**Background**
Hospital laboratories count blood cells in hundreds of capped tubes a day. Preparing each sample by hand is slow, uneven and exposes staff to blood. We need a bench-top automatic blood sample diluter that loads tubes from cassettes, prepares the dilutions and counts the cells. A separate terminal commands it. The laboratory runs the machine itself and pays for its repairs.

**Goals**
- Take at least 20 closed tubes at one loading, a load of up to 0.7 kg.
- Accept 13 x 75 mm tubes, 83 mm long with their 16 mm septum caps, and read their bar codes.
- Mix each sample just before blood is taken through the closed cap.
- Also accept open vials up to 100 mm tall, held up by hand.
- Dilute blood at least 1:5,000 for red cells and between 1:250 and 1:500 for white cells.
- Rinse whatever touches blood, inside and out, between samples.
- Let whatever enters the tubes or meters the blood be cleaned or exchanged from the front.

**Constraints**
- 300 machines a year.
- At most 760 mm wide, 550 mm deep and 550 mm high, without hoses.
- At most 55 kg, lifted by two people.
- 230 V mains, 200 W, IEC C14 inlet; nine-pin serial connection.
- Diluent, lysing reagent, cleaner and waste connect at the rear.
- Saline, blood and cleaner are present every day. A 100 mL leak must not reach the electronics.
- Hands must be kept from moving parts and sharps; safety to IEC 61010-1.
- A premium product: reliability and cheap repair come before first price.
- The maker assembles instruments and has a general machine and sheet-metal shop. Regional suppliers offer moulding, casting, forging, extrusion, rubber, springs, plating, glasswork and electronics.

## Design

**Twenty-five tubes in 760 mm of bench**

I put five tubes in a cassette and five cassettes in a load.

| Arrangement | Size at the brief's limits | Result |
|---|---|---|
| Cassettes flat in a row, in and out | For 20 tubes, 8 x 96 = 768 mm wide | Over 760 |
| Cassettes stacked, tubes standing | Four, clear of one on the bed at 210 mm: 210 + 5 x 83 = 625 mm | Over 550 |
| Cassettes stacked, tubes lying | 5 x 22 = 110 mm | Chosen |

An input bay stands on the right and an output bay on the left, 440 mm apart. In each, a lift carries the stack while two fingers release or catch a cassette. The fingers move only when the lift has taken the weight, so small solenoids suffice. A belt draws one cassette at a time along a bed between the bays.

**Mixing and piercing on one bed**

Turning each tube separately needs a gripper and two more axes. Instead the whole bed rocks 45 degrees each way about a pivot at z = 195 mm. At the forward end of the swing the caps point down, so the blood lies at the septum and a short needle reaches it.

A geared stepper swings the bed through two equal 28.3 mm cranks and a level rod. At 45 degrees the lever is still 20 mm, clear of dead centre. A spring-driven taper bolt then locks the bed, even without power. If the bed took the full 40 N push at the tube axis, 27 mm from the pivot, the bolt 28.6 mm out would see 40 x 27 / 28.6 = 38 N, and the bed's own 0.62 N m would add 22 N. It is rated for 300 N.

An air cylinder pushes the tube onto a needle that stands on its own post; a bar on the bed strips it off again. The needle is a 2.4 mm tube with 0.2 mm wall, free for 37 mm. As a fixed-free column it buckles at π² x 193,000 x 0.84 / (4 x 37²) = 290 N, against 40 N. Its closed point cuts no plug, and a second passage vents the tube.

**Metering 1.6 microlitres**

A 12.7 mm dosing piston would have to move 12 µm to measure the red-cell portion. I cut it out instead. Blood fills two holes in a rotor between two discs; the rotor turns 30 degrees, and diluent flushes the portions into two baths.

- Red cells: 0.5 mm hole, 8 mm long, 1.57 µL. With 10.05 mL of diluent that is 1:6,400.
- White cells: 2.1 mm hole, 27.7 µL, or 1:363. The bath holds about 11 mL up to its overflow, so 0.8 mL of lysing reagent can follow, half a stroke of its pump; that makes it 1:392.

The red-cell aperture is 50 µm across and 60 µm long. At 5 million cells per µL of blood it holds 0.09 cells on average, so few pass together.

Lapped stainless discs bear on a hard-chromed stainless rotor. Ceramic would probably wear longer but needs a specialist for every spare. Wear life is to be tested.

**What each axis needs and has**

| Axis | Need | Available |
|---|---|---|
| Bay lifts | 0.7 kg plus about 0.3 kg of carriage: 10 N | 60 N. At 30% screw efficiency this takes 60 x 2 / 2π / 0.3 = 64 N mm of the motor's 260 |
| Bed rock | About 1.8 kg, taken 35 mm off the pivot: 0.62 N m | 1.2 N m |
| Belt | 0.2 kg at friction 0.3: 0.6 N, plus pushing tubes home | 10 N |
| Push rod | Cap force, to be tested | 201 mm² x 0.2 MPa = 40 N |
| Stripper | Cap drag, to be tested | 173 mm² x 0.2 MPa = 34.6 N |
| Needle swing | 0.2 kg at 30 mm: 0.06 N m | 34.6 N x 20 mm = 0.69 N m |
| Sampling valve | Two faces, 69 N, friction 0.5, 9.3 mm radius: 0.64 N m | 236 mm² x 0.16 MPa x 28 mm = 1.06 N m |
| Diluent pump | Hose and valve resistance | 60 N on a 20 mm piston: 1.9 bar |

The lifts' screws lock themselves, so they need no brakes. Plain polymer bushes carry the lifts, bed and needle block at these low speeds. A dump valve vents every cylinder when power fails.

**Rinsing needle and probe**

The needle swings 90 degrees into a trough, where a jet rinses its outside and diluent flushes both passages. Open vials are held to a probe whose tip is 121 mm above the bench. A collar slides 65 mm down the probe, rinses it and sucks the liquid off below the tip. One lift module serves both bays and this collar.

**Saline in front, boards behind**

A steel bulkhead divides the cabinet. Baths, pumps and valves face forward; the supply and the five main boards face the rear. Two preamplifiers stay in front above the baths, behind a steel shield, where their electrode leads are short. Hoses run above them, so each has a steel roof, sealed to the bulkhead along its upper edge. A single roof would block a hose and two leads, which pass between these two. Cables cross in grommets. The four reagent and waste hoses cross the electronics inside a closed duct that ends over a drip tray.

Hoses come in three sizes, each with barbs for its bore. Wires and air lines to the bed, and hoses to the needle, have slack loops near their pivots.

**Pieces and processes at 300 a year**

| Pieces | Material | Process and what it asks |
|---|---|---|
| Hoods, sills, tower, niche, handles | ABS | Injection moulded; draft and bosses along the pull |
| Cassettes, 1,500 a year | PC | Injection moulded; windows in the floor form the tube lips without side cores |
| Chassis | Galvanised steel, 2 mm | Laser-cut and bent; clinch nuts, as 2 mm holds under three turns of M4 thread |
| Rear cover | DC01 steel, 1.5 mm | Laser-cut, bent, spot-welded, powder coated |
| Bed | Aluminium 5052 | Laser-cut and bent |
| Cranks, pivot plates, needle post | Aluminium 6061 | Milled in two set-ups |
| Carrier, fingers, bay guides | Acetal | Milled; slides without grease |
| Baths, aperture blocks, trough, collar | Acrylic | Milled; blood and bubbles stay visible |
| Valve discs and rotor | Stainless 316 | Milled, ground, lapped |
| Shafts, push tip | Stainless 303 | Turned |
| Drip tray | PP | Vacuum formed |

The large moulds are a heavy charge at this volume. I accept them for the bowed front, whose bosses and edges come finished from the tool.

Motors, cylinders, solenoids, dosing pumps, pinch valves, compressor, sapphire apertures, sensors and supply are bought.

**Building it and getting back in**

Lifts, compressor and needle post go on the base first. The bulkhead is built and leak-tested on a bench, then lowered in with the side frames. The bed follows. The needle post is set to a dummy tube in the locked bed, then reamed and dowelled. Bays, top rail, mast, sampling valve, rear panel, fascia and rear cover close it up.

The left sill pulls off four ball studs and gives access to the needle block. The tower's black face is held by magnets; behind it a thumb screw opens the sampling valve. Switches at the sill, face and rear cover and a red stop button at the front each cut all drives.

**Verdict against the brief**

The changes that I call for below are not yet in the model that follows, and hold up its release.

| Target | Verdict |
|---|---|
| 20 tubes, 0.7 kg | Met: 25 tubes; lifts rated at 60 N |
| Tube size, bar code | Met for size: 16 mm caps lie 18 mm apart, and 83 mm tubes have 85 mm up to the stripper bar; an 8 mm slot shows the code. Reading to be tested |
| Mixing, closed-cap sampling | To be tested on real caps |
| Open vials to 100 mm | Missed for 100 mm vials: 121 mm is free under the probe, but only 58 mm of it enters a vial, so a 100 mm one needs blood over 42 mm deep. The collar must park 42 mm higher, so that the vial can rise through the opening above the niche, which takes a lift with 65 + 42 = 107 mm of stroke where the module has 70. Its arm, now up to 261 mm, would then reach 303, so the sampling valve, whose discs begin at 285, must move up on a longer probe; a place for it below the status lamps is still to be found |
| Dilutions | Met by geometry: 1:6,400 and 1:363 to 1:392 |
| Rinsing inside and out | Provided; carry-over to be tested |
| Front access | Met for needle, behind the left sill, and for probe and sampling valve, through an 84 x 166 mm hatch |
| 760 x 550 x 550 mm | Met: 686 wide over handles, 492 deep over ports, 500 high |
| 55 kg | Estimated at 45 to 50 kg; to be weighed |
| 230 V, 200 W | Met if the supply is at least 166 / 200 = 83% efficient, to be measured at the inlet. All loads together would take 24 V x 8.8 A = 211 W, or 211 - 45 = 166 W without the compressor. So the controller runs the compressor only while the rest take at most 166 - 45 = 121 W, and keeps the cylinders still while it is off, as no tank stores air. This may slow the cycle; the real duty is to be tested |
| 100 mL leak | Open: a leaking pump head can wet its own motor, and no tray lies under the pumps; the changes are named below. Then to be tested, with a tray for about 150 mL. The two preamplifiers stand below hoses: each roof is 72 mm wide over a 64 mm board, and 34 mm deep over leads that reach out 29 mm before they drop below the board |
| Saline, blood and cleaner daily | Not shown: the rotor's hard chrome and the chassis's zinc must be soaked in saline and the chosen cleaner, and changed if they corrode |
| Hands, IEC 61010-1 | Open: the wash collar comes down 65 mm into the open niche with 60 N and nothing senses a hand there, so it needs a guard or sensor. The light grids act only through the processor; they must also cut the loader's power directly. Then to be tested |
| Inlet, serial and reagent connections | Met, all at the rear |
| 300 a year, premium | Processes suit; not costed |

Trade-offs, and what they leave open:
- The bays are open at the front. Light grids stop the loader when a hand enters, but leave the pumps live; the stop button beside the input bay cuts all drives.
- No sensor confirms the stack fingers. Each needs a position switch, or proof that a stuck one can't drop a stack.
- The tray lies under baths and chambers, not under the pumps, whose heads stand above their own motors. Before release it must reach under them, and the motors need drip shields.
- Clearing an aperture means lifting off the rear cover, which needs about 500 mm of free height, and unscrewing the steel shield in front of the baths.
- The handles sit 170 mm from the rear of a 480 mm cabinet, over its centre of gravity: the pieces' weights and places give about 8.4 kg m / 49 kg = 0.17 m. At 125 mm they would lift 45 mm behind it. The balance when lifted still needs a test.
- Time per sample is still to be measured.

design.py (build123d, millimetres) builds the pieces and their assembly, and ends with product, the parts list, where each made piece names the folder of its shop programs. Its other words: bodies: what moves as one, the first standing still; joins: how the copies of a body hold; joints: a tree, each at 0 in the pose drawn; loops: pins that close a linkage; couples: gears, screws, belts and cables; followers: pushed along until they touch; cables: drawn only; order: each copy with the way it comes from, and how far; show: about six seconds of the product at work; along: threaded on before the wire is fixed; yearly: how many are made in a year; spec: the ratings, loads, sizes and flows of such a product; drives: what moves each axis; tools: tool points with their payload; unit: two parts of one bought reducer or screw; tolerances: datums, sizes and fits that matter, by piece. Part 1 of 5:

FILE: design.py
"""X runs from the rear panel to the front, y from the left side to the right, z up from the bench.
In machined pieces, holes of 3, 4, 5 and 6 mm are tapped unless their comment says otherwise.
Sheet takes its screws in self-clinching nuts."""
import functools
import math

from build123d import *


# ---------------------------------------------------------------- Cabinet and fascia
HALF_W = 340
HEIGHT = 500
SKIRT = 8  # lower edge of the covers
COVER_DEPTH = 272
COVER_T = 1.5
SEAM = 276  # back edge of the fascia mouldings
WALL = 4  # of the fascia mouldings
DRAFT = math.tan(math.radians(1))
BOW_X, BOW_R = 380, 2000  # apex and radius of the bowed front
CORNER_R = 8
TOP_FALL = 0.03  # slope of the top strip and the tower's top
STEP_X, STEP_Z, HOOD_FALL = 312, 496, 0.2  # the hoods step down behind their sloping tops
HOOD_SKIRT, HOOD_LIP = 368, 375
HOOD_LINE = 386
POST_Y, POST_TOP, NECK_Z, NECK_IN, NECK_TOP = 314, 338, 352, 10, 373
SILL_CREASE, SILL_TOP, SILL_BACK = 143, 184, 56
SILL_BLEND, SHOULDER_BLEND, NECK_BLEND = 14, 3, 6
SILL_RISE = 0.1  # slope of the sills' lower edge
GROOVES = (134, 115, 102, 92, 82, 73, 65, 58, 52, 46, 41, 36.5, 32)
GROOVE_END = 326
BAY_WALL = 168  # inner wall of each bay
TOWER_ROOT, TOWER_FRONT, TOWER_FOOT = 317, 478, 459
TOWER_LEFT, TOWER_RIGHT = (-BAY_WALL, -145), (74, -38)  # y at the root and at the front
OVERHANG = 178
FACE_Y, FACE_HALF, FACE_T, CAP_X = -91.5, 48, 3, 418
RIBS, RIB_PITCH, FACE_FLOOR = 15, 6.2, 2.5
WINDOW_Z, WINDOW_W, WINDOW_H = 418, 84, 30
HATCH, HATCH_Z, MAGNETS = (84, 166), 311, [(FACE_Y + y, z) for y in (-22, 22) for z in (200, 478)]  # behind the black face
FOAM_T = 6
NICHE_Y, NICHE_HALF, NICHE_FLOOR, NICHE_BACK, LIP_R = -83, 52, 40, 422, 92
HANDLE_X, HANDLE_Z, HANDLE_L, HANDLE_H, HANDLE_DEPTH = 170, 347.5, 162, 42, 22  # over the centre of gravity
HANDLE_BOSSES = [(-50, -9), (50, -9)]
STOP, STOP_X, STOP_WALL = (100, 300), 375.8, 3.5  # the stop button's place, and the flat on which it seats, beside the input bay

# ---------------------------------------------------------------- Chassis
T = 2  # sheet
SETBACK = 2 * T  # from the outside corner to the start of a bend
CLINCH_M3, CLINCH_M4 = 4.2, 5.4  # holes for self-clinching nuts
BASE_Z = 12  # top of the base
REAR_X = COVER_T + T  # inside of the rear panel
PANEL_X = 86  # wet side of the bulkhead
FRAME_Y, FRAME_FRONT, FRAME_TOP = 306, 296, 484  # inside of the side frames
MOUNT_X = 334  # the hoods and the right sill are screwed to this plane
MAST_X = 414  # front of the mast inside the tower
SCREW_Y, HANG_DROP = 322, 9  # the hoods and the right sill drop onto two studs at their inner end, and are screwed outside the side frame
SILL_BOSSES = {side: [(y, z) for y in (inner, side * SCREW_Y) for z in (42, 98)] for side, inner in ((-1, -191), (1, 124))}
DOOR_FOOT, DOOR_TOP, CATCH_D = MOUNT_X + 3, HOOD_SKIRT - 1, 8  # the left sill is the needle's service door: it pulls forward off four ball studs
NEEDLE_HATCH = (364, 150, 175)  # in the tower's left wall, behind that door: its front edge, and its height there and at the tower's root
HOOD_BOSSES = {side: [(y, z) for y in (inner, side * SCREW_Y) for z in (410, 460)] for side, inner in ((-1, -200), (1, 124))}
MOUNT_HALF, MOUNT_EAR = SCREW_Y + 8, 300
TOWER_BOSSES = [(y, z) for y in (-128, -55) for z in (215, 462)]
TOWER_BOSS_X, TOWER_SEAT = MAST_X + 45, 3
NICHE_BOSSES = [(y, z) for y in (-34, 34) for z in (62, 162)]
START_Z = 112
FEET = [(x, y) for x in (36, 300) for y in (-268, 268)]
FRAME_FOOT_SCREWS = [(x, FRAME_Y + 13) for x in (30, 140, 250)]
FRAME_EAR, FRAME_TOP_SCREWS = 246, [(x, FRAME_Y + 13) for x in (258, 280)]  # the handles pass behind this ear when the cover is lifted off
LUG_X, LUG_STUD, LUG_PITCH = 266, (331.5, 23), 36  # the cover slides forward onto a stud at each side
SERVICE_X, SERVICE_W, SERVICE_OPENINGS = 140, 82, ((385, 132), (90, 82))  # z and height, in the side frames
HARNESS_WINDOW, RAIL_WINDOW_Z, MAST_WINDOW_Z = (52, 38), 424, 378
FRAME_REAR_SCREWS = [(FRAME_Y - 11, z) for z in (60, 260, 460)]
FRAME_PANEL_SCREWS = [(PANEL_X - 13, z) for z in (60, 260, 460)]
PANEL_FOOT_SCREWS = [(PANEL_X - 13, y) for y in (-200, 0, 200)]
REAR_FOOT_SCREWS = [(y, BASE_Z + 10) for y in (-150, 150)]
MAST_LEFT, MAST_RIGHT = -141, -24
MAST_FOOT_SCREWS = [(MAST_X + 11, y) for y in (-120, -46)]
MAST_TOP_SCREWS = [(318, y) for y in (-120, -46)]

# ---------------------------------------------------------------- Loader
BED_X, BED_Z, ROCK = 232, 195, 45  # the bed's pivot and swing; on the bed, u runs forward and w up from the pivot
BAY_Y, PIERCE_Y = 220, -90
BED_HALF, BED_END_T = FRAME_Y - 1.2, 10
BED_REAR, BED_FRONT, BED_FLOOR = -52, 40, -20
BED_END_SCREWS = [(u, BED_HALF - BED_END_T / 2) for u in (-9, 9)]
RAIL_U, RAIL_W, RAIL_L = 27, 5, 601
SEAT_W, TUBE_W = 15, 27  # cassette seat and tube axis
BELT_U, BELT_W, PULLEY_R = -44.5, -0.5, 20 / math.pi
DRIVE_Y, IDLER_Y = 285, -245
BELT_BACK, BELT_LAND, BELT_TIP = PULLEY_R + 0.38, PULLEY_R - 0.25, PULLEY_R - 0.96  # GT2
CLAMP_W = BELT_W + BELT_TIP
BELT_SENSOR = (BAY_Y, CLAMP_W - 1)
CLAMP_SCREWS, CARRIER_LEAD = [(-38, -7), (-38, 7)], 1.5
LOCK_HOLE, LEVEL_HOLE, LEVEL_HOLE_D = (26, -12), (-18, -9), 10  # in the bed's end; the level sensor drops out over a hole twice as wide as its face
PIVOT_SCREWS = [(-15, 10), (15, 10), (-15, -24)]
BUFFER_Z = (BED_FLOOR - 5) / math.cos(math.radians(ROCK + 1))
STROKE, PUSH_STROKE = 40, 50  # of the 16 mm cylinders
ARM = STROKE / math.sqrt(2)  # turns the stroke into a quarter turn
CRANK_X = 130
SHAFT_D, SHAFT_FLAT, STUB_SHAFT, NEEDLE_SHAFT = 7.96, 3.5, (30, (8, 8)), (52, (21, 8))  # lengths, and those of their two flats
CASSETTE_U, CASSETTE_D, CASSETTE_W, CASSETTE_H = -3, 82, 96, 22
RECESS_H, KEY_L, KEY_W = 5.5, 24, 4  # a cassette's recesses for the fingers, and the rebate in its right rear corner
TUBE_PITCH, TUBE_D, TUBE_L, CAPPED_L, TUBE_U = 18, 12.6, 75, 83, -42  # 13 x 75 blood tube; u of its bottom
TUBE_YS = [k * TUBE_PITCH for k in range(-2, 3)]
BAY_HALF, LINER_BACK, LINER_LOW = BAY_Y - BAY_WALL, 183, 256
LAP_SCREWS = [(BAY_HALF - 16, z) for z in (275, 450)]
LINER_SCREWS = [(x, y) for x in (235, 295) for y in (-BAY_HALF - 11, BAY_HALF + 11)]
FINGER_X, FINGER_TOP, FINGER_T, FINGER_L, SOLENOID_STROKE = BED_X + CASSETTE_U, 266, 7, 50, 6
BLADE_T, BLADE_PLAY = 3, 0.3  # a finger's blade, and its play all round in the wall's window
FINGER_Z, FINGER_SCREWS, FINGER_FACE, FINGER_PIN = FINGER_TOP - FINGER_T / 2, [(-10, 26), (10, 26)], 22, 8
STACK_Z = FINGER_TOP - RECESS_H  # underside of a stack that lies on the fingers
GLIDE, STACK_SENSOR = (281, 271), (275, 317)
CASSETTE_SENSORS = [(9, 276), (9, 360)]  # (y, z) in a bay's back: a cassette waits, the fifth has arrived
GUIDE_FACE, GUIDE_RISE, GUIDE_LEAD = CASSETTE_W / 2 + 0.5 - BAY_HALF - COVER_T, 13.5, 2  # from the finger
GUIDE_SCREWS = [(-30, GUIDE_RISE), (30, GUIDE_RISE), (0, 100)]  # the third is for the tall guides of the input bay
CHUTE_TOP, CHUTE_FRONT, CHUTE_LEAD = 376, 262, 2.5
FUNNEL_Z, FUNNEL_H, FUNNEL_ANGLE = 273, 30, 17
JAMB_X, JAMB, JAMB_STEP, JAMB_SCREWS = 305, (20, 18, LINER_LOW - BASE_Z), (3, 11), [(-5, 9), (5, 9)]
GUARD_LOW, GUARD_SILL, GUARD_TOP, GUARD_SCREWS = 150, 245, 380, [(FRAME_FRONT - 11, z) for z in (165, 235, 350)]  # closes a bay's mouth under and beside its stack
GRID, GRID_AT, GRID_SCREWS = (12, 82, 14), (228, GUARD_SILL - 7), [(-20, 0), (20, 0)]  # the light grid behind a guard's sill looks up across the rest of the mouth
LIFT_STROKE, WASH_STROKE, WASH_X = 70, 65, 388
LIFT_SHELF, CARRIAGE_Z, CARRIAGE_T, BRIDGE_Z, POST_Z = 50, 53, 16, 144.5, 194
LIFT_RODS, LIFT_POSTS, LIFT_FEET = [(0, -30), (0, 30)], [(0, -17), (0, 17)], [(-12, -47), (-12, 47), (12, -47), (12, 47)]
LIFT_NUT_SCREWS, LIFT_SENSOR = [(-8, 0), (8, 0)], (-16, 27)
LIFTS = [(BED_X, BAY_Y), (BED_X, -BAY_Y), (WASH_X, PIERCE_Y)]  # input, output, probe wash

# ---------------------------------------------------------------- Piercer and sampling valve
PUSH_U, PUSH_TIP_AT, PUSH_TIP_L = -107, 26, 20  # shoulder of the push cylinder; its tip, from there
PUSH_SCREWS = [(PIERCE_Y - 35, z) for z in (312, 368)]
STRIP_U, STRIP_W, STRIP_GUIDE, BAR_U, BAR_T = 14, -35, 24, 43, 3
STRIP_T, GUIDE_SPAN, GUIDE_L = 9, 38, 100  # the wall that the cylinder's nut clamps; over the stripper's two bushes; its guide rod
STRIP_SCREWS = [(STRIP_U + STRIP_T / 2, -13), (STRIP_U + STRIP_T / 2, 13), (STRIP_U - 12, STRIP_GUIDE)]
RAMP_Y, RAMP_L, RAMP_FLAT, RAMP_RISE = 10, 42, 12, 10  # from the needle
RAMP_SCREWS = [(RAMP_Y + y, 2) for y in (9, RAMP_L - 9)]
HOLD_W, HOLD_SCREWS = SEAT_W + CASSETTE_H + 1, [(-16, 11), (16, 11)]
NEEDLE_U, NEEDLE_REACH, NEEDLE_NOSE, NEEDLE_TOP, BACKSTOP_L = 104, 54, 17, 19, 17
NEEDLE_D, CORE_D, CANNULA_WALL, NEEDLE_PORTS = 2.4, 1.2, 0.2, (7, 13)  # the sample's and the vent's port, from the pivot
NEEDLE_SEAT, CORE_SEAT = 14, 8  # where the two tubes begin, from the pivot
POINT_CONE, POINT_L, POINT_SPIGOT, SAMPLE_EYE, VENT_EYE, EYE_D = 3.5, 5.5, 2, 4.5, 8.2, 0.8  # from the tip
EYE_TURN = 60  # parked, the two eyes look down into the well, so far to either side
NEEDLE_POST_Y = PIERCE_Y + 15
NEEDLE_POST_SCREWS, CYLINDER_POST_SCREWS = [(-7, 10), (7, 10)], [(0, 5), (0, 15)]
NEEDLE_POST_PINS, PIN_SEAT = [(-8, 3.5), (8, 16.5)], 2.98  # reamed with the base once the needle lies on a dummy tube's axis
TROUGH_SCREWS, TROUGH_Z = [(-6, 0), (3, 0)], 88
TROUGH_W, TROUGH_DRAIN, RINSE_JET = 26, (-36, PIERCE_Y - NEEDLE_POST_Y), (-25.5, 27)
CRANK_Y = NEEDLE_POST_Y + 21.2  # inner face of the needle's crank
EYE_REACH = 156  # pin to pin of the needle cylinder, drawn in
PROBE_X, PROBE_TIP = 454, 121
VALVE_Z, DISC_D, DISC_T, PASSAGE_R = 300, 30, 8, 9
KEEPER, KEEPER_D = (9.5, 30), 4  # the pin that holds the discs and stops the rotor: its radius and angle, its diameter
KEEPER_SEAT, KEEPER_HOLE = KEEPER_D - 0.02, KEEPER_D + 0.1
PORT_ANGLES, VALVE_TURN, VALVE_STROKE = (150, 180, 210, 240, 270), 30, 15
PORT_R, SEAL_LAND, SEAL_RELIEF = 14.6, (12, 24), 0.4  # the flats under the barbs; the ring that seals
VALVE_LEVER = VALVE_STROKE / 2 / math.sin(math.radians(VALVE_TURN / 2))
VALVE_BRACKET_Y = PIERCE_Y + 36
SPINDLE_COLLAR, ALIGN = 16, 1.4
SPRING_WIRE, SPRING_D, SPRING_FREE, SPRING_L = 1.6, 11.2, 13.2, 10
SPINDLE_L = SPINDLE_COLLAR + 3 * DISC_T + SPRING_L
FACE_SWITCH, FACE_SWITCH_X = (VALVE_BRACKET_Y, VALVE_Z + 55), TOWER_FRONT - FACE_T - 22.5
VALVE_SCREWS = [(VALVE_BRACKET_Y + 15, VALVE_Z + z) for z in (-9, 9)]
YOKE_Y, YOKE_Z, YOKE_BACK = PIERCE_Y + 20, VALVE_Z + VALVE_LEVER * math.cos(math.radians(VALVE_TURN / 2)), 24
SHIFTER_W, SHIFTER_L, SHIFTER_PORTS, SHIFTER_SCREWS = 36, 37 + VALVE_STROKE, (-8, -29 - VALVE_STROKE), [(-11, -11), (11, 11)]  # ISO 21287, 20 bore
COLLAR_X, COLLAR_D, COLLAR_Z, COLLAR_SCREWS, COLLAR_PORTS = -14, 21, 114, [(-5.5, 10), (5.5, 10)], ((-1, 16), (1, 4))
SELECTOR, DETECTORS = (-124, 290), [(-122, 330), (-45, 368)]
STATUS, STATUS_HOLES = (80, 30), [(-34, 0), (34, 0)]
READER, TUBE_SENSOR = (PIERCE_Y, 292), (PIERCE_Y + 30, 290)

# ---------------------------------------------------------------- Bulkhead and rear panel, as (y, z)
PUMPS, PUMP_SCREWS = [(-272, 270), (-217, 310), (-162, 310)], [(-21, 0), (21, 0)]
DISPENSER, DOSER = (20, 32, 20), (12.7, 12.7, 0)  # piston, stroke, and how much longer barrel and head are: 10 mL of diluent; 1.6 mL of lyse or blood
BATHS, BATH_SCREWS = [(0, 270), (90, 270)], [(0, 12), (0, 62)]  # white cells, red cells
BATH_X, BATH_D, BATH_HALF, BATH_H, BATH_BORE, APERTURE_Z, INLET_Z, MIXING_Z = 28, 44, 18, 76, 16, 22, 68, 9
OVERFLOW_Z = 70
BLOCK_FLAT, BLOCK_H, BLOCK_L, BLOCK_PORT_Z, BLOCK_SCREWS = 12.5, 23, 19, 6, [(-8.5, 7.5), (8.5, -7.5)]  # of an aperture block
BLOCK_SPIGOT, BLOCK_SPIGOT_D, SPIGOT_LEAD, SEAL_RECESS = 7, 9.9, 0.5, (15.4, 1)
CATCHER_GAP, CATCHER_END = 1.5, 11.5  # the catcher tube begins so far behind the wafer
PHOTOMETER_Z, PHOTOMETER_SCREWS = 44, [(-25, 0), (25, 0)]
CHAMBERS, CHAMBER_Z, CHAMBER_D, CHAMBER_L, CAP_PORTS = (-5, 55), 72, 50, 80, [(0, -12), (0, 12)]  # vacuum, waste
LID_PORT, DRIP_PORT, REAGENT_DETECTORS = (14, 0), (-10, 0), [(-42, 110), (-62, 110)]  # diluent, lyse
SHIELD, SHIELD_HALF, SHIELD_SCREWS = (45, 338), 96, [(y, z) for y in (-107, 107) for z in (-55, 55)]
PINCH_VALVES, SHUT, OPEN = [(y, z) for z in (205, 450) for y in range(-30, 211, 40)], 15, 22  # each has a slot that is shut at rest, and one that is open
NEEDLE_VALVES, VENT_FILTER = [(250, 450), (-70, 450), (-70, 205)], (-112, 440)  # pinch valves for the needle's jet, and to rinse and dry its vent
MANIFOLD, MANIFOLD_SCREWS = (228, 300), [(-36, 0), (36, 0)]
REGULATORS, REGULATOR_SCREWS, GAUGE_PORT = [(y, 388) for y in (190, 230, 270)], [(0, -9), (0, 9)], (7, 8)
GROMMETS = [(-170, 452), (-90, 170), (-75, 48), (268, 240), (45, 352), (-90, 260)]
CARD, CARD_HOLES = (160, 80), [(u, v) for u in (-75, 75) for v in (-35, 35)]
CARDS = {"Processor board": [(-200, 105)], "Pulse board": [(-15, 112)], "Stepper board": [(-200, 215), (-205, 380)], "Valve board": [(130, 264)]}
TRIMMERS = [(-23, -8), (3, -8)]  # noise thresholds, on the pulse board
PREAMP, PREAMP_HOLES, PREAMPS = (64, 40), [(-27, 0), (27, 0)], [(y, 388) for y, z in BATHS]
ROOF_DEPTH, ROOF_SCREWS = 34, [(-20, 35), (20, 35)]  # of each preamplifier's roof, from the middle of its board
SUPPLY, SUPPLY_SCREWS = (192, 112), [(u, v) for u in (-75, 75) for v in (-25, 25)]
TERMINAL_GUARD, TERMINAL_SCREWS = (34, 72, 146, 60, 190), [(82, 179), (136, 179)]  # x of its back, its two sides, its lower edge, its roof
COVER_SWITCH, SWITCH_SCREWS = (-100, 476), [(-10, 0), (10, 0)]
COMPRESSOR, COMPRESSOR_FEET = (226, 82), [(u, v) for u in (-36, 36) for v in (-30, 30)]  # on the base, as (x, y)
RELIEF_X, RELIEF_PORT = 27, (53, 84)  # the second outlet of the compressor's pressure head: its face, and its (y, z) there
FAN, INLET, EARTH, DATA, DATA_SCREWS = (-150, 400), (250, 250), (205, 250), (-230, 170), [(-12.5, 0), (12.5, 0)]
SOCKETS = {  # as (u, v) on each board; the numbered ones are for sensors, motors, preamplifiers and coils
    "Processor board": {**{k: (13 * (k % 10) - 58.5, 33 - 9 * (k // 10)) for k in range(19)}, "reader": (58.5, 24), "supply": (-70, 0), "steppers 1": (-52, -32),
                        **{k: (70, 12 - 9 * (k - 19)) for k in range(19, 24)}, 24: (-70, 13), "fan": (-72, -16),
                        "steppers 2": (-24, -32), "valves": (-3, -32), "pulses": (19, -32), "status": (39, -32), "data": (54, -32)},
    "Stepper board": {**{k: (36 * k - 54, -30) for k in range(4)}, "supply": (-58, 30), "control": (6, 32)},
    "Valve board": {**{k: (10 * (k % 14) - 65, 32 - 64 * (k // 14)) for k in range(28)}, 28: (72, 13), 29: (72, -13), 30: (9, 12), "supply": (-69, 11), "compressor": (-69, -12), "control": (66, 0)},
    "Pulse board": {0: (-40, 32), 1: (-5, 32), "lamp": (35, 32), "photodiode": (52, 32), "supply": (-70, 0), "control": (0, -32),
                    **{name: (20 + 11 * k, -32) for k, name in enumerate(("vacuum", "level", "waste", "diluent", "lyse"))}},
    "Preamplifier board": {"signal": (-14, 13), "electrodes": (14, -13)},
    "Status board": {"control": (0, -9)},
}
DUCT, DUCT_SIZE, DUCT_WALL, DUCT_END = (40, 42), (80, 20), 2, PANEL_X + 8  # takes the hoses through the electronics' room, and ends over the drip tray
REAR_PORTS = [(DUCT[0] + y, DUCT[1]) for y in (-9, -27, 9, 27)]  # diluent, lyse, cleaner, waste
PORT_PLATE, PORT_PLATE_SCREWS = (110, 32), [(DUCT[0] + y, DUCT[1]) for y in (-48, 48)]  # draws out backward with its hoses
WASTE_SOCKET = (112, 44)  # for the float switch of the waste container

# ================================================================ Features
CUT, KEEP = Mode.SUBTRACT, Mode.INTERSECT
X, Y, Z = Vector(1, 0, 0), Vector(0, 1, 0), Vector(0, 0, 1)
ALONG = {"x": X, "y": Y, "z": Z}


def across(axis, at):
    """The sketch plane across an axis. Its coordinates are (y, z), (x, z) or (x, y)."""
    return {"x": Plane.YZ.offset(at), "y": Plane.XZ.offset(-at), "z": Plane.XY.offset(at)}[axis]


def block(x0, x1, y0, y1, z0, z1, mode=Mode.ADD):
    with Locations(((x0 + x1) / 2, (y0 + y1) / 2, (z0 + z1) / 2)):
        Box(abs(x1 - x0), abs(y1 - y0), abs(z1 - z0), mode=mode)


def outline(plane, points):
    """A closed sketch through points (u, v); a third number rounds that corner."""
    with BuildSketch(plane) as sketch:
        with BuildLine():
            Polyline(*[p[:2] for p in points], close=True)
        make_face()
        for u, v, radius in [p for p in points if len(p) == 3 and p[2]]:
            fillet(sketch.vertices().sort_by_distance((u, v, 0))[0], radius)
    return sketch.sketch


def prism(axis, start, end, points, mode=Mode.ADD):
    extrude(outline(across(axis, start), points), amount=end - start, dir=ALONG[axis], mode=mode)


def rounds(axis, start, end, d, centres=((0, 0),), mode=Mode.ADD):
    with BuildSketch(across(axis, start)) as sketch:
        with Locations(*centres):
            Circle(d / 2)
    extrude(sketch.sketch, amount=end - start, dir=ALONG[axis], mode=mode)


def holes(axis, start, end, d, centres=((0, 0),)):
    rounds(axis, start, end, d, centres, CUT)


def pads(axis, start, end, size, centres=((0, 0),), radius=0, mode=Mode.ADD):
    with BuildSketch(across(axis, start)) as sketch:
        with Locations(*centres):
            RectangleRounded(*size, radius) if radius else Rectangle(*size)
    extrude(sketch.sketch, amount=end - start, dir=ALONG[axis], mode=mode)


def windows(axis, start, end, size, centres=((0, 0),), radius=0):
    pads(axis, start, end, size, centres, radius, CUT)


def cones(axis, start, end, d_start, d_end, centres=((0, 0),), mode=Mode.ADD):
    """Drafted bosses and cored holes."""
    for centre in centres:
        with Locations(Plane(across(axis, start).from_local_coords(centre), z_dir=ALONG[axis] * (end - start))):
            Cone(d_start / 2, d_end / 2, abs(end - start), align=(Align.CENTER, Align.CENTER, Align.MIN), mode=mode)


def turned(points, mode=Mode.ADD):
    """A half section of (diameter, z) points, revolved about z."""
    revolve(outline(Plane.XZ, [(d / 2, z) for d, z in points]), Axis.Z, mode=mode)


def hexagon(start, end, flats, mode=Mode.ADD):
    with BuildSketch(across("z", start)) as sketch:
        RegularPolygon(flats / 2, 6, major_radius=False)
    extrude(sketch.sketch, amount=end - start, dir=Z, mode=mode)


def flange(start, end, back, up, height, t=T):
    """A right-angled bend of inside radius t, and its flange. start to end is the outside corner; back points into the sheet that carries it."""
    start, end, back, up = Vector(start), Vector(end), Vector(back).normalized(), Vector(up).normalized()
    with BuildSketch(Plane(start, x_dir=back, z_dir=back.cross(up))) as section:
        with BuildLine():
            CenterArc((2 * t, 2 * t), 2 * t, 180, 90)
            CenterArc((2 * t, 2 * t), t, 180, 90)
            Line((2 * t, 0), (2 * t, t))
            Polyline((0, 2 * t), (0, height), (t, height), (t, 2 * t))
        make_face()
    extrude(section.sketch, amount=(end - start).length, dir=(end - start).normalized())


def grid(us, vs):
    return [(u, v) for u in us for v in vs]


def square(pitch, u=0, v=0):
    return grid((u - pitch / 2, u + pitch / 2), (v - pitch / 2, v + pitch / 2))


def polar(radius, *angles):
    return [(radius * math.cos(math.radians(a)), radius * math.sin(math.radians(a))) for a in angles]


# ================================================================ Fascia mouldings, all drawn from their moulds toward the front
def bow(y, inset=0):
    return BOW_X - BOW_R + math.sqrt((BOW_R - inset) ** 2 - y * y)


def top_z(x):
    return HEIGHT - TOP_FALL * (x - SEAM)


def fascia_plan(z, side, inner, inset=0, back=SEAM, outer=HALF_W, faired=False):
    """Plan of the fascia from y = inner out to its rounded corner."""
    edge = outer - inset
    corner, nose = edge - DRAFT * (bow(edge, inset) - SEAM), inner + DRAFT * (bow(inner, inset) - SEAM)
    with BuildSketch(across("z", z)) as plan:
        with BuildLine():
            Polyline((bow(nose, inset), side * nose), (back, side * (inner - DRAFT * (SEAM - back))), (back, side * (edge + DRAFT * (SEAM - back))), (bow(corner, inset), side * corner))
            spans = 6 if faired else 2
            front = [(bow(y, inset), side * y) for y in (corner + (nose - corner) * n / spans for n in range(spans + 1))]
            if faired:
                Spline(*front)
            else:
                ThreePointArc(*front)
        make_face()
        fillet(plan.vertices().sort_by_distance((bow(corner, inset), side * corner, 0))[0], max(CORNER_R - inset / 2, 2))
    return plan.sketch


def tower_y(edge, x, inset=0):
    slope = (edge[1] - edge[0]) / (TOWER_FRONT - TOWER_ROOT)
    return edge[0] + slope * (x - TOWER_ROOT) + inset * math.copysign(math.hypot(1, slope), slope)


def tower_plan(front, inset=0, back=SEAM, radius=0):
    left, right = tower_y(TOWER_LEFT, TOWER_ROOT, inset), tower_y(TOWER_RIGHT, TOWER_ROOT, inset)
    flare = DRAFT * (TOWER_ROOT - back)
    return [(back, left - flare), (TOWER_ROOT, left), (front, tower_y(TOWER_LEFT, front, inset), radius),
            (front, tower_y(TOWER_RIGHT, front, inset), radius), (TOWER_ROOT, right), (back, right + flare)]


def clear_of_tower():
    prism("z", -10, HEIGHT + 10, tower_plan(TOWER_FRONT, -0.5, SEAM - 10), CUT)


def tower_blend(side, start, end, radius):
    """The cove in which a sloping top meets the tower's wall, from (x, z) to (x, z)."""
    edge, (x, z) = TOWER_LEFT if side < 0 else TOWER_RIGHT, start
    y, run = tower_y(edge, x), Vector(end[0] - x, tower_y(edge, end[0]) - tower_y(edge, x), end[1] - z)
    section = [(-8, -2), (-8, radius - 0.1), (1.5, radius - 0.1), (1.5, -0.2, radius), (radius + 2, -0.2), (radius + 2, -2)]
    extrude(outline(across("x", x), [(y + side * out, z + up, *rest) for out, up, *rest in section]), amount=run.length, dir=run.normalized())


def front_grooves(side, heights):
    centre = Axis((BOW_X - BOW_R, 0, 0), (0, 0, side))
    start, end = (math.degrees(math.asin(y / BOW_R)) for y in (BAY_WALL, GROOVE_END))
    with BuildSketch(Plane.XZ) as sections:
        with Locations(*[(BOW_X, z) for z in heights]):
            Rectangle(1.6, 1.2)
    grooves = revolve(sections.sketch.rotate(centre, start), centre, end - start, mode=Mode.PRIVATE)
    add(grooves, mode=CUT)


def insert_bosses(centres, foot, root):
    """Bosses for M4 inserts, from the plane foot to the front wall at root(y)."""
    for y, z in centres:
        length = root(y) - foot
        cones("x", foot, root(y) + 1.5, 10, 10 + length * DRAFT * 1.2, [(y, z)])
        holes("x", foot, foot + 8, 5, [(y, z)])
        cones("x", foot + 8, root(y), 5, 5 - length * DRAFT * 1.2, [(y, z)], CUT)


INNER_END = {-1: 150, 1: 20}  # hoods and sills run on to here, and are trimmed to the tower


def hood_profile(inset=0):
    back, front = SEAM - 10, BOW_X + 10
    return [(back, 300), (back, top_z(back) - inset), (STEP_X - inset / 3, top_z(STEP_X) - inset), (STEP_X + 4 - inset / 3, STEP_Z - inset),
            (front, STEP_Z - inset - HOOD_FALL * (front - STEP_X - 4)), (front, 300)]


@functools.cache
def hood_form(side):
    lower_edge = [(0, HOOD_LIP), (side * 302, HOOD_LIP, 30), (side * 319, HOOD_SKIRT, 14), (side * 350, HOOD_SKIRT), (side * 350, 520), (0, 520)]
    with BuildPart() as form:
        extrude(fascia_plan(HOOD_SKIRT - 5, side, INNER_END[side]), amount=150)
        prism("y", -350, 350, hood_profile(), KEEP)
        rim = [e for e in form.edges() if e.center().Z > 475 and e.center().X > SEAM + 1
               and (abs(e.center().Y) > HALF_W - 6 or e.center().X > bow(e.center().Y) - 1) and e.bounding_box().size.Z < 20]
        fillet(rim, 2)
        tower_blend(side, *[(x, STEP_Z - HOOD_FALL * (x - STEP_X - 4)) for x in (STEP_X, bow(INNER_END[side], 4))], 2)
        extrude(outline(across("x", SEAM - 1), lower_edge), amount=120, dir=(1, 0, DRAFT), mode=KEEP)
        front_grooves(side, [HOOD_LINE])
    return form.part


def hood(side):
    with BuildPart() as room:
        extrude(fascia_plan(HOOD_SKIRT - 5, side, 5, WALL, SEAM - 5), amount=150)
        prism("y", -350, 350, hood_profile(WALL), KEEP)
    with BuildPart() as shell:
        add(hood_form(side))
        add(room.part, mode=CUT)
        clear_of_tower()
        insert_bosses(HOOD_BOSSES[side], MOUNT_X, lambda y: bow(y, WALL))
    return shell.part


def make_left_hood():
    return hood(-1)


def make_right_hood():
    return hood(1)


def bowed(profile, mode=Mode.ADD):
    """A section of (depth behind the front, z) points, swept along the bow."""
    centre = Axis((BOW_X - BOW_R, 0, 0), (0, 0, 1))
    section = outline(Plane.XZ, [(BOW_X - depth, *rest) for depth, *rest in profile])
    revolve(section.rotate(centre, -12), centre, 24, mode=mode)


def post(side, inner, inset, back, top):
    """The corner post, which draws in to a neck under the hood."""
    levels = [(0, 0), (POST_TOP - inset / 3, 0), (NECK_Z - inset / 3, NECK_IN), (top, NECK_IN)]
    loft([fascia_plan(z, side, inner, inset + neck, back, faired=not inset) for z, neck in levels], ruled=True)


@functools.cache
def sill_form(side):
    top = DOOR_TOP if side < 0 else NECK_TOP + 2
    gusset = [(side * (BAY_WALL + 26), SILL_TOP - 4), (side * (BAY_WALL + 26), SILL_TOP + 1), (side * (BAY_WALL + 3), SILL_TOP + 1, 22),
              (side * (BAY_WALL + 2), SILL_TOP + 26), (side * 156, SILL_TOP + 26), (side * 156, SILL_TOP - 4)]
    with BuildPart() as opening:
        bowed([(-5, HEIGHT), (-5, SILL_CREASE - 21), (3, SILL_CREASE + 13, SILL_BLEND), (SILL_BACK, SILL_TOP), (130, SILL_TOP + 3), (130, HEIGHT)])
        prism("z", 0, HEIGHT, [(SEAM - 10, 0), (SEAM - 10, side * (POST_Y - 10 * DRAFT)), (SEAM + 120, side * (POST_Y + 120 * DRAFT)), (SEAM + 120, 0)], KEEP)
    with BuildPart() as form:
        post(side, INNER_END[side], 0, SEAM, NECK_TOP + 5)
        for z, radius in ((POST_TOP, SHOULDER_BLEND), (NECK_Z, NECK_BLEND)):
            level = form.edges().filter_by_position(Axis.Z, z - 0.01, z + 0.01)
            fillet([e for e in level if e.center().X > SEAM and abs(e.center().Y) > BAY_WALL], radius)
        add(opening.part, mode=CUT)
        if side < 0:
            extrude(outline(across("x", SEAM), gusset), amount=bow(BAY_WALL, SILL_BACK) + WALL - SEAM, dir=(1, -side * DRAFT, -DRAFT))
            tower_blend(side, (bow(BAY_WALL, SILL_BACK - 2), SILL_TOP - 1), (bow(BAY_WALL, 4), SILL_CREASE + 13.5), 3)
        else:  # a plain pier covers the bed between the tower and the right bay
            extrude(fascia_plan(100, side, INNER_END[side], 0.5, outer=BAY_WALL + 0.5), amount=NECK_TOP - 90)
        prism("y", -350, 350, [(SEAM, SKIRT), (SEAM + 110, SKIRT + 110 * SILL_RISE), (SEAM + 110, top - 110 * DRAFT), (SEAM, top)], KEEP)
        front_grooves(side, GROOVES)
    return form.part


def sill(side):
    with BuildPart() as room:
        extrude(fascia_plan(-2, side, 5, WALL, SEAM - 5), amount=SILL_TOP + 20)
        bowed([(-5, -5), (-5, SILL_CREASE - 40), (6.5, SILL_CREASE + 10), (SILL_BACK, SILL_TOP - 4.5), (130, SILL_TOP - 1.5), (130, -5)], KEEP)
    with BuildPart() as behind_sill:
        prism("z", SILL_TOP - 10, NECK_TOP + 10, [(SEAM - 5, 0), (SEAM - 5, side * (POST_Y - 3)), (BOW_X, side * (POST_Y - 6)), (BOW_X, 0)])
        bowed([(SILL_BACK, 100), (SILL_BACK, HEIGHT), (140, HEIGHT), (140, 100)], KEEP)
    with BuildPart() as inside_post:
        post(side, POST_Y + WALL, WALL, SEAM - 5, NECK_TOP + 10)
        block(0, 400, -400, 400, -10, 100, CUT)
    with BuildPart() as shell:
        add(sill_form(side))
        for hollow in (room, behind_sill, inside_post):
            add(hollow.part, mode=CUT)
        if side > 0:
            extrude(fascia_plan(90, side, 5, WALL, SEAM - 5, BAY_WALL), amount=300, mode=CUT)
        clear_of_tower()
        insert_bosses(SILL_BOSSES[side], DOOR_FOOT if side < 0 else MOUNT_X, lambda y: bow(y, WALL))
        if side > 0:  # a flat in the bowed front for the stop button
            cones("x", STOP_X - STOP_WALL, STOP_X, 38, 38.2, [STOP])
            cones("x", STOP_X, STOP_X + 4, 34, 34.2, [STOP], CUT)
            holes("x", STOP_X - STOP_WALL, STOP_X, 22.3, [STOP])
    return shell.part


def make_left_sill():
    return sill(-1)


def make_right_sill():
    return sill(1)


def face_plan(grow=0):
    half = FACE_HALF + grow
    return [(CAP_X - grow, FACE_Y - half + 2), (TOWER_FRONT + 12, FACE_Y - half - 0.4), (TOWER_FRONT + 12, FACE_Y + half + 0.4), (CAP_X - grow, FACE_Y + half - 2)]


def face_profile(depth):
    """What lies within depth of the tower's top and front."""
    back, front = CAP_X - 10, TOWER_FRONT + 10
    return [(back, top_z(back) - depth), (TOWER_FRONT - depth, top_z(TOWER_FRONT - depth) - depth), (TOWER_FRONT - depth, OVERHANG - 5), (front, OVERHANG - 5), (front, 510), (back, 510)]


def tower_mass(inset, back):
    """The tower's upper and lower parts, or with an inset the room inside them."""
    with BuildPart() as mass:
        prism("z", OVERHANG - 5, 510, tower_plan(TOWER_FRONT - (inset and FACE_FLOOR + FACE_T), inset, back, 1 if inset else 4))
        prism("y", -200, 200, [(back, OVERHANG + inset - 3), (500, OVERHANG + inset + 0.5), (500, 520), (back, 520)], KEEP)
        prism("z", -5, OVERHANG + 20, tower_plan(TOWER_FOOT - inset, inset, back, 2 if inset else 4))
        low = -2 if inset else SKIRT
        prism("y", -200, 200, [(back, low - 1), (500, low + 3), (500, top_z(500) - inset), (back, top_z(back) - inset)], KEEP)
    return mass.part


LIP_X = TOWER_FOOT + math.sqrt(LIP_R ** 2 - (NICHE_HALF - 2) ** 2)  # centre of the hollow lip under the niche


def screw_wells():
    """The tower is screwed on from the front, behind its black face."""
    cones("x", TOWER_BOSS_X + TOWER_SEAT, TOWER_FRONT - FACE_T, 8.5, 9, TOWER_BOSSES, CUT)


@functools.cache
def tower_form():
    with BuildPart() as recess:
        prism("z", 0, 520, face_plan())
        prism("y", -200, 200, face_profile(FACE_T), KEEP)
    with BuildPart() as form:
        add(tower_mass(0, SEAM))
        fillet([e for e in form.edges() if e.bounding_box().min.Z > 490 and e.center().X > SEAM + 1], 2)
        fillet(form.edges().sort_by_distance((TOWER_FOOT, FACE_Y, OVERHANG))[0], 3)  # blend under the overhang
        add(recess.part, mode=CUT)
        holes("z", -5, OVERHANG - 6, 2 * LIP_R, [(LIP_X, NICHE_Y)])
        holes("x", TOWER_FRONT - FACE_T - 1.5, TOWER_FRONT, 6.2, MAGNETS)
        screw_wells()
    return form.part


def make_tower():
    with BuildPart() as under_cap:
        prism("z", 470, 520, face_plan(FACE_FLOOR))
        prism("y", -200, 200, face_profile(FACE_T + FACE_FLOOR), KEEP)
    with BuildPart() as room:
        add(tower_mass(WALL, SEAM - 5))
        add(under_cap.part, mode=CUT)
        holes("z", -10, NICHE_FLOOR + 5, 2 * (LIP_R + WALL), [(LIP_X, NICHE_Y)])
    with BuildPart() as shell:
        add(tower_form())
        add(room.part, mode=CUT)
        # the side walls stop short of the loader and of the top rail
        prism("y", -200, 200, [(SEAM - 5, 0), (TOWER_ROOT, 0), (TOWER_ROOT, 384), (MOUNT_X + 4, 386), (MOUNT_X + 4, FRAME_TOP + 4), (SEAM - 5, FRAME_TOP + 6)], CUT)
        front, low, high = NEEDLE_HATCH
        prism("y", -200, MAST_LEFT, [(TOWER_ROOT - 1, 0), (front, 0), (front, low, 6), (TOWER_ROOT - 1, high)], CUT)
        niche = [(x, grid((NICHE_Y - NICHE_HALF - flare, NICHE_Y + NICHE_HALF + flare), (NICHE_FLOOR - flare, OVERHANG + 6 + flare))) for x, flare in ((430, 1), (TOWER_FRONT - FACE_FLOOR - FACE_T, 0))]
        loft([outline(across("x", x), [a, b, d, c]) for x, (a, b, c, d) in niche], mode=CUT)
        with BuildSketch(across("x", TOWER_FRONT - 10)):
            with Locations((FACE_Y, WINDOW_Z)):
                RectangleRounded(WINDOW_W - 10, WINDOW_H - 8, 3)
            with Locations((FACE_Y, HATCH_Z)):  # the sampling valve is cleaned through here
                RectangleRounded(*HATCH, 8)
        extrude(amount=8, taper=2, mode=CUT)
        cones("x", TOWER_BOSS_X, TOWER_FRONT - FACE_T - 1, 13, 13.5, TOWER_BOSSES)
        screw_wells()
        holes("x", TOWER_BOSS_X, TOWER_FRONT, 4.5, TOWER_BOSSES)
    return shell.part


def face_form(back):
    """The black face from the plane back forward, with its ribs and window frame."""
    half = FACE_HALF - 0.3
    with BuildPart() as form:
        prism("z", 100, 520, [(back, FACE_Y - half + 2), (TOWER_FRONT, FACE_Y - half), (TOWER_FRONT, FACE_Y + half), (back, FACE_Y + half - 2)])
        prism("y", -200, 200, [(back, OVERHANG), (490, OVERHANG + 1.2), (490, top_z(490)), (back, top_z(back))], KEEP)
        for y in [FACE_Y + (k - (RIBS - 1) / 2) * RIB_PITCH for k in range(RIBS)]:
            prism("z", OVERHANG + 1.5, top_z(TOWER_FRONT) - 0.5, [(TOWER_FRONT, y - 2), (TOWER_FRONT + 2, y - 1), (TOWER_FRONT + 2, y + 1), (TOWER_FRONT, y + 2)])
        pads("x", TOWER_FRONT, TOWER_FRONT + 2, (WINDOW_W + 8, WINDOW_H + 9), [(FACE_Y, WINDOW_Z - 1.5)])
    return form.part


FACE_BACK = CAP_X + 0.8


def make_tower_face():
    """Hangs on the tower's top, and is held by magnets."""
    with BuildPart() as face:
        add(face_form(FACE_BACK))
        prism("y", -200, 200, face_profile(FACE_T), KEEP)
        holes("x", TOWER_FRONT - FACE_T, TOWER_FRONT - FACE_T + 1.5, 6.2, MAGNETS)
        with BuildSketch(across("x", TOWER_FRONT - FACE_T)):
            with Locations((FACE_Y, WINDOW_Z)):
                Rectangle(WINDOW_W, WINDOW_H)
        extrude(amount=6, taper=-2, mode=CUT)
    return face.part


def make_window():
    with BuildPart() as window:
        pads("z", 0, 2, (WINDOW_W - 0.6, WINDOW_H - 0.6), radius=1)
    return window.part


def niche_mass(inset, top):
    """The niche's liner, which widens toward the front; y from the niche's middle."""
    back, front, half = NICHE_BACK + inset, TOWER_FOOT - 0.5 + inset, NICHE_HALF - 0.5 - inset
    with BuildPart() as mass:
        prism("z", 0, 200, [(back, 6 - half, 3), (front, -half), (front, half), (back, half - 6, 3)])
        prism("y", -80, 80, [(back, NICHE_FLOOR + 8 + inset), (front, NICHE_FLOOR + 1 + inset), (front, top), (back, top - 2)], KEEP)
    return mass.part


def niche_form():
    with BuildPart() as form:
        add(niche_mass(0, OVERHANG - 1))
        cones("x", MAST_X, NICHE_BACK, 7, 7.4, NICHE_BOSSES)
        holes("x", MAST_X, NICHE_BACK + 0.5, 2.3, NICHE_BOSSES)
        holes("x", NICHE_BACK - 1, NICHE_BACK + 2.5, 14, [(0, START_Z)])
    return form.part


def make_niche():
    with BuildPart() as niche:
        add(niche_form())
        add(niche_mass(2.5, OVERHANG + 10), mode=CUT)
        holes("z", 0, NICHE_FLOOR + 20, 2 * LIP_R + 2, [(LIP_X, 0)])
    return niche.part


def handle_pocket(inset, top):
    """x along the handle, y up, z out of the cabinet's side."""
    half, rim, floor = HANDLE_L / 2 - 3.5 - inset, HANDLE_H / 2 - 2.5 - inset, inset - HANDLE_DEPTH
    with BuildPart() as pocket:
        prism("x", -half, half, [(-rim, top), (-rim + 0.2, -COVER_T - 0.5 + inset / 2), (3 + inset / 2, floor), (rim - 0.4, floor), (rim, top)])
        prism("y", -30, 30, [(-half, top), (1 - half, floor), (half - 1, floor), (half, top)], KEEP)
    return pocket.part


def handle_form():
    with BuildPart() as form:
        pads("z", 0, 3, (HANDLE_L, HANDLE_H), radius=1.5)
        add(handle_pocket(0, 0))
        cones("z", -HANDLE_DEPTH, -6, 7, 7.5, HANDLE_BOSSES)
        holes("z", -HANDLE_DEPTH, -12, 2.3, HANDLE_BOSSES)
    return form.part


def make_handle():
    with BuildPart() as handle:
        add(handle_form())
        add(handle_pocket(2.5, 3), mode=CUT)
    return handle.part


COVER_SCREWS = grid((-328, 328), (40, 240, 440))  # (y, z) on the rear flanges


def make_cover():
    setback = 2 * COVER_T
    with BuildPart() as cover:
        block(0, COVER_DEPTH, setback - HALF_W, HALF_W - setback, HEIGHT - COVER_T, HEIGHT)
        for side in (-1, 1):
            y = side * HALF_W
            flange((0, y, HEIGHT), (COVER_DEPTH, y, HEIGHT), -side * Y, -Z, HEIGHT - SKIRT, COVER_T)
            block(0, setback, y, y - side * COVER_T, SKIRT, HEIGHT - 46, CUT)
            flange((0, y, SKIRT), (0, y, HEIGHT - 48), X, -side * Y, 20, COVER_T)
        windows("y", -HALF_W, HALF_W, (HANDLE_L - 6.5, HANDLE_H - 4.5), [(HANDLE_X, HANDLE_Z)])
        holes("x", 0, COVER_T, 4.5, COVER_SCREWS)
    return cover.part


def make_cover_lug():
    """Carries the cabinet when it is lifted by its handles; about its hole, with y toward the cover."""
    t, side = COVER_T, HALF_W - COVER_T - LUG_STUD[0]
    with BuildPart() as lug:
        block(-20, -2 * t, side - t, side, -7, LUG_PITCH + 7)
        flange((0, side, -7), (0, side, LUG_PITCH + 7), -X, -Y, 12, t)
        holes("x", -t, 0, 4.5, [(0, 0), (0, LUG_PITCH)])  # the left lug is turned over
    return lug.part

def make_handle_rail():
    """Lies on the roof of a handle's pocket, and takes the lift into the cover."""
    half, roof = HANDLE_L / 2 - 6, HANDLE_H / 2 - 2.4
    with BuildPart() as rail:
        block(-half, half, roof, roof + T, -HANDLE_DEPTH, -COVER_T - SETBACK)
        flange((-half, roof, -COVER_T), (half, roof, -COVER_T), -Z, Y, 20)
    return rail.part


def make_handle_strap():
    half, floor = HANDLE_L / 2 - 1, -HANDLE_DEPTH - COVER_T
    with BuildPart() as strap:
        block(2 * COVER_T - half, half - 2 * COVER_T, -16, -2, floor, -HANDLE_DEPTH)
        for side in (-1, 1):
            flange((side * half, -16, floor), (side * half, -2, floor), -side * X, Z, HANDLE_DEPTH, COVER_T)
        holes("z", floor, 0, 3.2, HANDLE_BOSSES)
    return strap.part


def foam_strip(length, width=5):
    with BuildPart() as strip:
        block(0, length, 0, width, 0, FOAM_T)
    return strip.part


def make_side_strip():
    return foam_strip(POST_TOP - SKIRT - 1)


def make_hood_strip():
    return foam_strip(HEIGHT - HOOD_SKIRT - 2)


def make_top_strip():
    return foam_strip(2 * HALF_W - 12)


# ================================================================ Chassis
def shifted(points, by):
    return [(u + by[0], v + by[1]) for u, v in points]


def spread(points, centres):
    return [p for centre in centres for p in shifted(points, centre)]


def handed(points, side):
    return [(u, side * v) for u, v in points]


def both(points):
    return handed(points, -1) + handed(points, 1)


def tilted(u, w):
    """(x, z) of a point on the bed while it is tilted for piercing."""
    c, s = math.cos(math.radians(ROCK)), math.sin(math.radians(ROCK))
    return BED_X + u * c + w * s, BED_Z - u * s + w * c


NEEDLE_X, NEEDLE_Z = tilted(NEEDLE_U, TUBE_W)
EYE_X, EYE_Z = NEEDLE_X - STROKE / 2 - EYE_REACH, NEEDLE_Z - STROKE / 2  # rear pivot of the needle cylinder
LOCK_AT = (tilted(*LOCK_HOLE)[0] - BED_X, tilted(*LOCK_HOLE)[1] - BED_Z)
JAMB_HOLES = both(shifted(JAMB_SCREWS, (JAMB_X, BAY_WALL - 1)))
POST_HOLES = shifted(CYLINDER_POST_SCREWS, (EYE_X, CRANK_Y - 12))
NEEDLE_POST_HOLES, PIN_HOLES = (shifted(points, (NEEDLE_X, NEEDLE_POST_Y)) for points in (NEEDLE_POST_SCREWS, NEEDLE_POST_PINS))
BAY_HOLES = spread(LINER_SCREWS, [(0, BAY_Y), (0, -BAY_Y)])
REAR_SCREWS = [(side * y, z) for side in (-1, 1) for y, z in FRAME_REAR_SCREWS] + REAR_FOOT_SCREWS
LUG_STUDS = [(side * LUG_STUD[0], LUG_STUD[1]) for side in (-1, 1)]
CARD_POSTS = spread(CARD_HOLES, sum(CARDS.values(), []))
CAP_Z = (CHAMBER_Z - 10, CHAMBER_Z + CHAMBER_L + 10)  # outer faces of a chamber's caps
WET_SCREWS = (spread(BATH_SCREWS, BATHS) + shifted(PHOTOMETER_SCREWS, (BATHS[0][0], BATHS[0][1] + PHOTOMETER_Z)) + grid(CHAMBERS, (CAP_Z[0] + 5, CAP_Z[1] - 5))
              + shifted(MANIFOLD_SCREWS, MANIFOLD) + spread(REGULATOR_SCREWS, REGULATORS))


def fascia_holes(bosses):
    """Keyholes for the studs of a hood or sill, and holes for its screws."""
    for studs, screws in [(points[:2], points[2:]) for points in bosses]:
        windows("x", MOUNT_X - T, MOUNT_X, (6.2, 6.2 + HANG_DROP), shifted(studs, (0, HANG_DROP / 2)), 3)
        holes("x", MOUNT_X - T, MOUNT_X, 11, shifted(studs, (0, HANG_DROP)))
        holes("x", MOUNT_X - T, MOUNT_X, 4.5, screws)


def make_base():
    low, front, rear, nose = BASE_Z - T, MOUNT_X - SETBACK, REAR_X + SETBACK, MAST_X + 22
    edge, notch, ear = HALF_W - 3, TOWER_ROOT - 2, LUG_X + 1 + T
    wing = [(rear, edge), (ear - SETBACK, edge), (ear - SETBACK, FRAME_Y + 8), (ear - 8, FRAME_Y + 8, 1.5), (ear - 8, FRAME_Y + 4, 1.5),
            (MOUNT_EAR, FRAME_Y + 4, 2), (MOUNT_EAR, MOUNT_HALF, 3), (front, MOUNT_HALF)]
    with BuildPart() as base:
        prism("z", low, BASE_Z, [*[(x, -y, *radius) for x, y, *radius in wing], (front, -174), (notch, -174, 2), (notch, -145, 2),
                                 (nose, -145, 3), (nose, -20, 3), (notch, -20, 2), (notch, 84, 2), (front, 84), *reversed(wing)])
        flange((REAR_X, -280, low), (REAR_X, 280, low), X, Z, 20)
        for y0, y1 in ((-MOUNT_HALF, -174), (84, MOUNT_HALF)):
            flange((MOUNT_X, y0, low), (MOUNT_X, y1, low), -X, Z, 110)
        for side in (-1, 1):
            flange((ear, side * (FRAME_Y + 8), low), (ear, side * edge, low), -X, Z, 22)
        holes("z", low, BASE_Z, CLINCH_M4, FEET + both(FRAME_FOOT_SCREWS) + spread(LIFT_FEET, LIFTS) + shifted(COMPRESSOR_FEET, COMPRESSOR))
        holes("z", low, BASE_Z, 4.5, JAMB_HOLES + POST_HOLES + NEEDLE_POST_HOLES + PANEL_FOOT_SCREWS + MAST_FOOT_SCREWS)
        holes("z", low, BASE_Z, PIN_SEAT, PIN_HOLES)
        holes("x", REAR_X, REAR_X + T, CLINCH_M4, REAR_FOOT_SCREWS)
        holes("x", ear - T, ear, 4, LUG_STUDS)  # clinch studs
        holes("x", MOUNT_X - T, MOUNT_X, CATCH_D, SILL_BOSSES[-1])
        fascia_holes([SILL_BOSSES[1]])
    return base.part


def side_frame(side):
    inner, outer = side * FRAME_Y, side * (FRAME_Y + T)
    with BuildPart() as frame:
        block(REAR_X + SETBACK, FRAME_FRONT, inner, outer, BASE_Z + SETBACK, FRAME_TOP - SETBACK)
        flange((14, inner, BASE_Z), (260, inner, BASE_Z), Z, side * Y, 20)
        flange((FRAME_EAR + 2, inner, FRAME_TOP), (290, inner, FRAME_TOP), -Z, side * Y, 20)
        flange((REAR_X, outer, 36), (REAR_X, outer, FRAME_TOP - 10), X, -side * Y, 20)
        for z, height in SERVICE_OPENINGS:
            windows("y", inner, outer, (SERVICE_W, height), [(SERVICE_X, z)], 9)
        holes("y", inner, outer, 4.5, FRAME_PANEL_SCREWS + GUARD_SCREWS)
        holes("y", inner, outer, CLINCH_M4, [(BED_X, BED_Z + BUFFER_Z)])
        with Locations(*[Plane((x, inner, z), z_dir=-side * Y) for x, z in shifted(PIVOT_SCREWS, (BED_X, BED_Z))]):
            CounterSinkHole(1.7, 3.45, depth=T, counter_sink_angle=90)
        holes("y", inner, outer, 10.2, [(BED_X, BED_Z)])
        windows("y", inner, outer, (2 * (FRAME_FRONT - FINGER_X + 12), 22), [(FRAME_FRONT, FINGER_Z)], 9)  # a finger's solenoid slides in here
        if side < 0:  # rock motor
            holes("y", inner, outer, 22.2, [(CRANK_X, BED_Z)])
            holes("y", inner, outer, 3.4, square(31, CRANK_X, BED_Z))
        else:  # lock pin and level sensor
            holes("y", inner, outer, 7, shifted([LOCK_AT, LEVEL_HOLE], (BED_X, BED_Z)))
        holes("z", BASE_Z, BASE_Z + T, 4.5, handed(FRAME_FOOT_SCREWS, side))
        holes("z", FRAME_TOP - T, FRAME_TOP, CLINCH_M4, handed(FRAME_TOP_SCREWS, side))
        holes("x", REAR_X, REAR_X + T, CLINCH_M4, [(side * y, z) for y, z in FRAME_REAR_SCREWS])
    return frame.part


def make_left_frame():
    return side_frame(-1)


def make_right_frame():
    return side_frame(1)


def make_bulkhead():
    dry = PANEL_X - T
    with BuildPart() as panel:
        block(dry, PANEL_X, SETBACK - FRAME_Y, FRAME_Y - SETBACK, BASE_Z + SETBACK, FRAME_TOP)
        flange((PANEL_X, -250, BASE_Z), (PANEL_X, 250, BASE_Z), Z, -X, 20)
        for side in (-1, 1):
            flange((PANEL_X, side * FRAME_Y, 24), (PANEL_X, side * FRAME_Y, FRAME_TOP), -side * Y, -X, 20)
        holes("y", -FRAME_Y, FRAME_Y, CLINCH_M4, FRAME_PANEL_SCREWS)
        holes("z", BASE_Z, BASE_Z + T, CLINCH_M4, PANEL_FOOT_SCREWS)
        holes("x", dry, PANEL_X, CLINCH_M4, spread(PUMP_SCREWS, PUMPS) + PUSH_SCREWS + shifted(SHIELD_SCREWS, SHIELD) + spread(ROOF_SCREWS, PREAMPS))
        holes("x", dry, PANEL_X, CLINCH_M3, shifted(SWITCH_SCREWS, COVER_SWITCH))
        holes("x", dry, PANEL_X, 4.5, WET_SCREWS + shifted(SUPPLY_SCREWS, SUPPLY) + TERMINAL_SCREWS)
        holes("x", dry, PANEL_X, CLINCH_M3, CARD_POSTS + spread(PREAMP_HOLES, PREAMPS))  # clinch standoffs
        holes("x", dry, PANEL_X, 12.2, PINCH_VALVES + NEEDLE_VALVES)
        holes("x", dry, PANEL_X, 25, GROMMETS)
        holes("x", dry, PANEL_X, 3.4, REAGENT_DETECTORS + [VENT_FILTER])
        windows("x", dry, PANEL_X, (DUCT_SIZE[0] + 1, DUCT_SIZE[1] + 1), [DUCT])
    return panel.part


def make_rear_panel():
    with BuildPart() as panel:
        pads("x", COVER_T, REAR_X, (2 * HALF_W - 8, HEIGHT - 4 - BASE_Z), [(0, (HEIGHT - 4 + BASE_Z) / 2)], 3)
        for y in range(5, 46, 10):  # fan grille
            windows("x", COVER_T, REAR_X, (6, 2 * round(math.sqrt(56 ** 2 - y * y))), shifted([(-y, 0), (y, 0)], FAN), 2.5)
        windows("x", COVER_T, REAR_X, (6, 90), [(y, SUPPLY[1]) for y in range(110, 261, 10)], 2.5)  # air intake
        windows("x", COVER_T, REAR_X, (27.5, 47.5), [INLET], 1)  # IEC C14 inlet with switch and fuse
        windows("x", COVER_T, REAR_X, (18, 10), [DATA], 2)  # D-subminiature, nine pins
        holes("x", COVER_T, REAR_X, 3.2, shifted(DATA_SCREWS, DATA))
        holes("x", COVER_T, REAR_X, CLINCH_M4, COVER_SCREWS + PORT_PLATE_SCREWS)
        holes("x", COVER_T, REAR_X, 4, [EARTH])  # clinch stud
        holes("x", COVER_T, REAR_X, 6.2, [WASTE_SOCKET])
        windows("x", COVER_T, REAR_X, [size + 0.3 for size in DUCT_SIZE], [DUCT], 2 * DUCT_WALL + 0.15)  # the duct is bonded in here, and opens outside
        holes("x", COVER_T, REAR_X, 8, shifted([(-u, v) for u, v in TRIMMERS], CARDS["Pulse board"][0]))  # for a trimming tool
        holes("x", COVER_T, REAR_X, 4.5, REAR_SCREWS + square(105, *FAN))
    return panel.part


def make_port_plate():
    """The hoses are pushed onto its ports outside the cabinet."""
    with BuildPart() as plate:
        pads("x", COVER_T - T, COVER_T, PORT_PLATE, [DUCT], 3)
        holes("x", COVER_T - T, COVER_T, 6.2, REAR_PORTS)
        holes("x", COVER_T - T, COVER_T, 4.5, PORT_PLATE_SCREWS)
    return plate.part


def make_terminal_guard():
    """Roofs the supply's terminals, and stands between them and the air intake."""
    (back, left, right, low, top), dry, t = TERMINAL_GUARD, PANEL_X - T, COVER_T
    with BuildPart() as guard:
        block(back + 2 * t, dry - 2 * t, left, right, top - t, top)
        flange((back, left, top), (back, right, top), X, -Z, top - low, t)
        flange((dry, left, top), (dry, right, top), -X, -Z, 18, t)
        holes("x", dry - t, dry, CLINCH_M4, TERMINAL_SCREWS)
    return guard.part
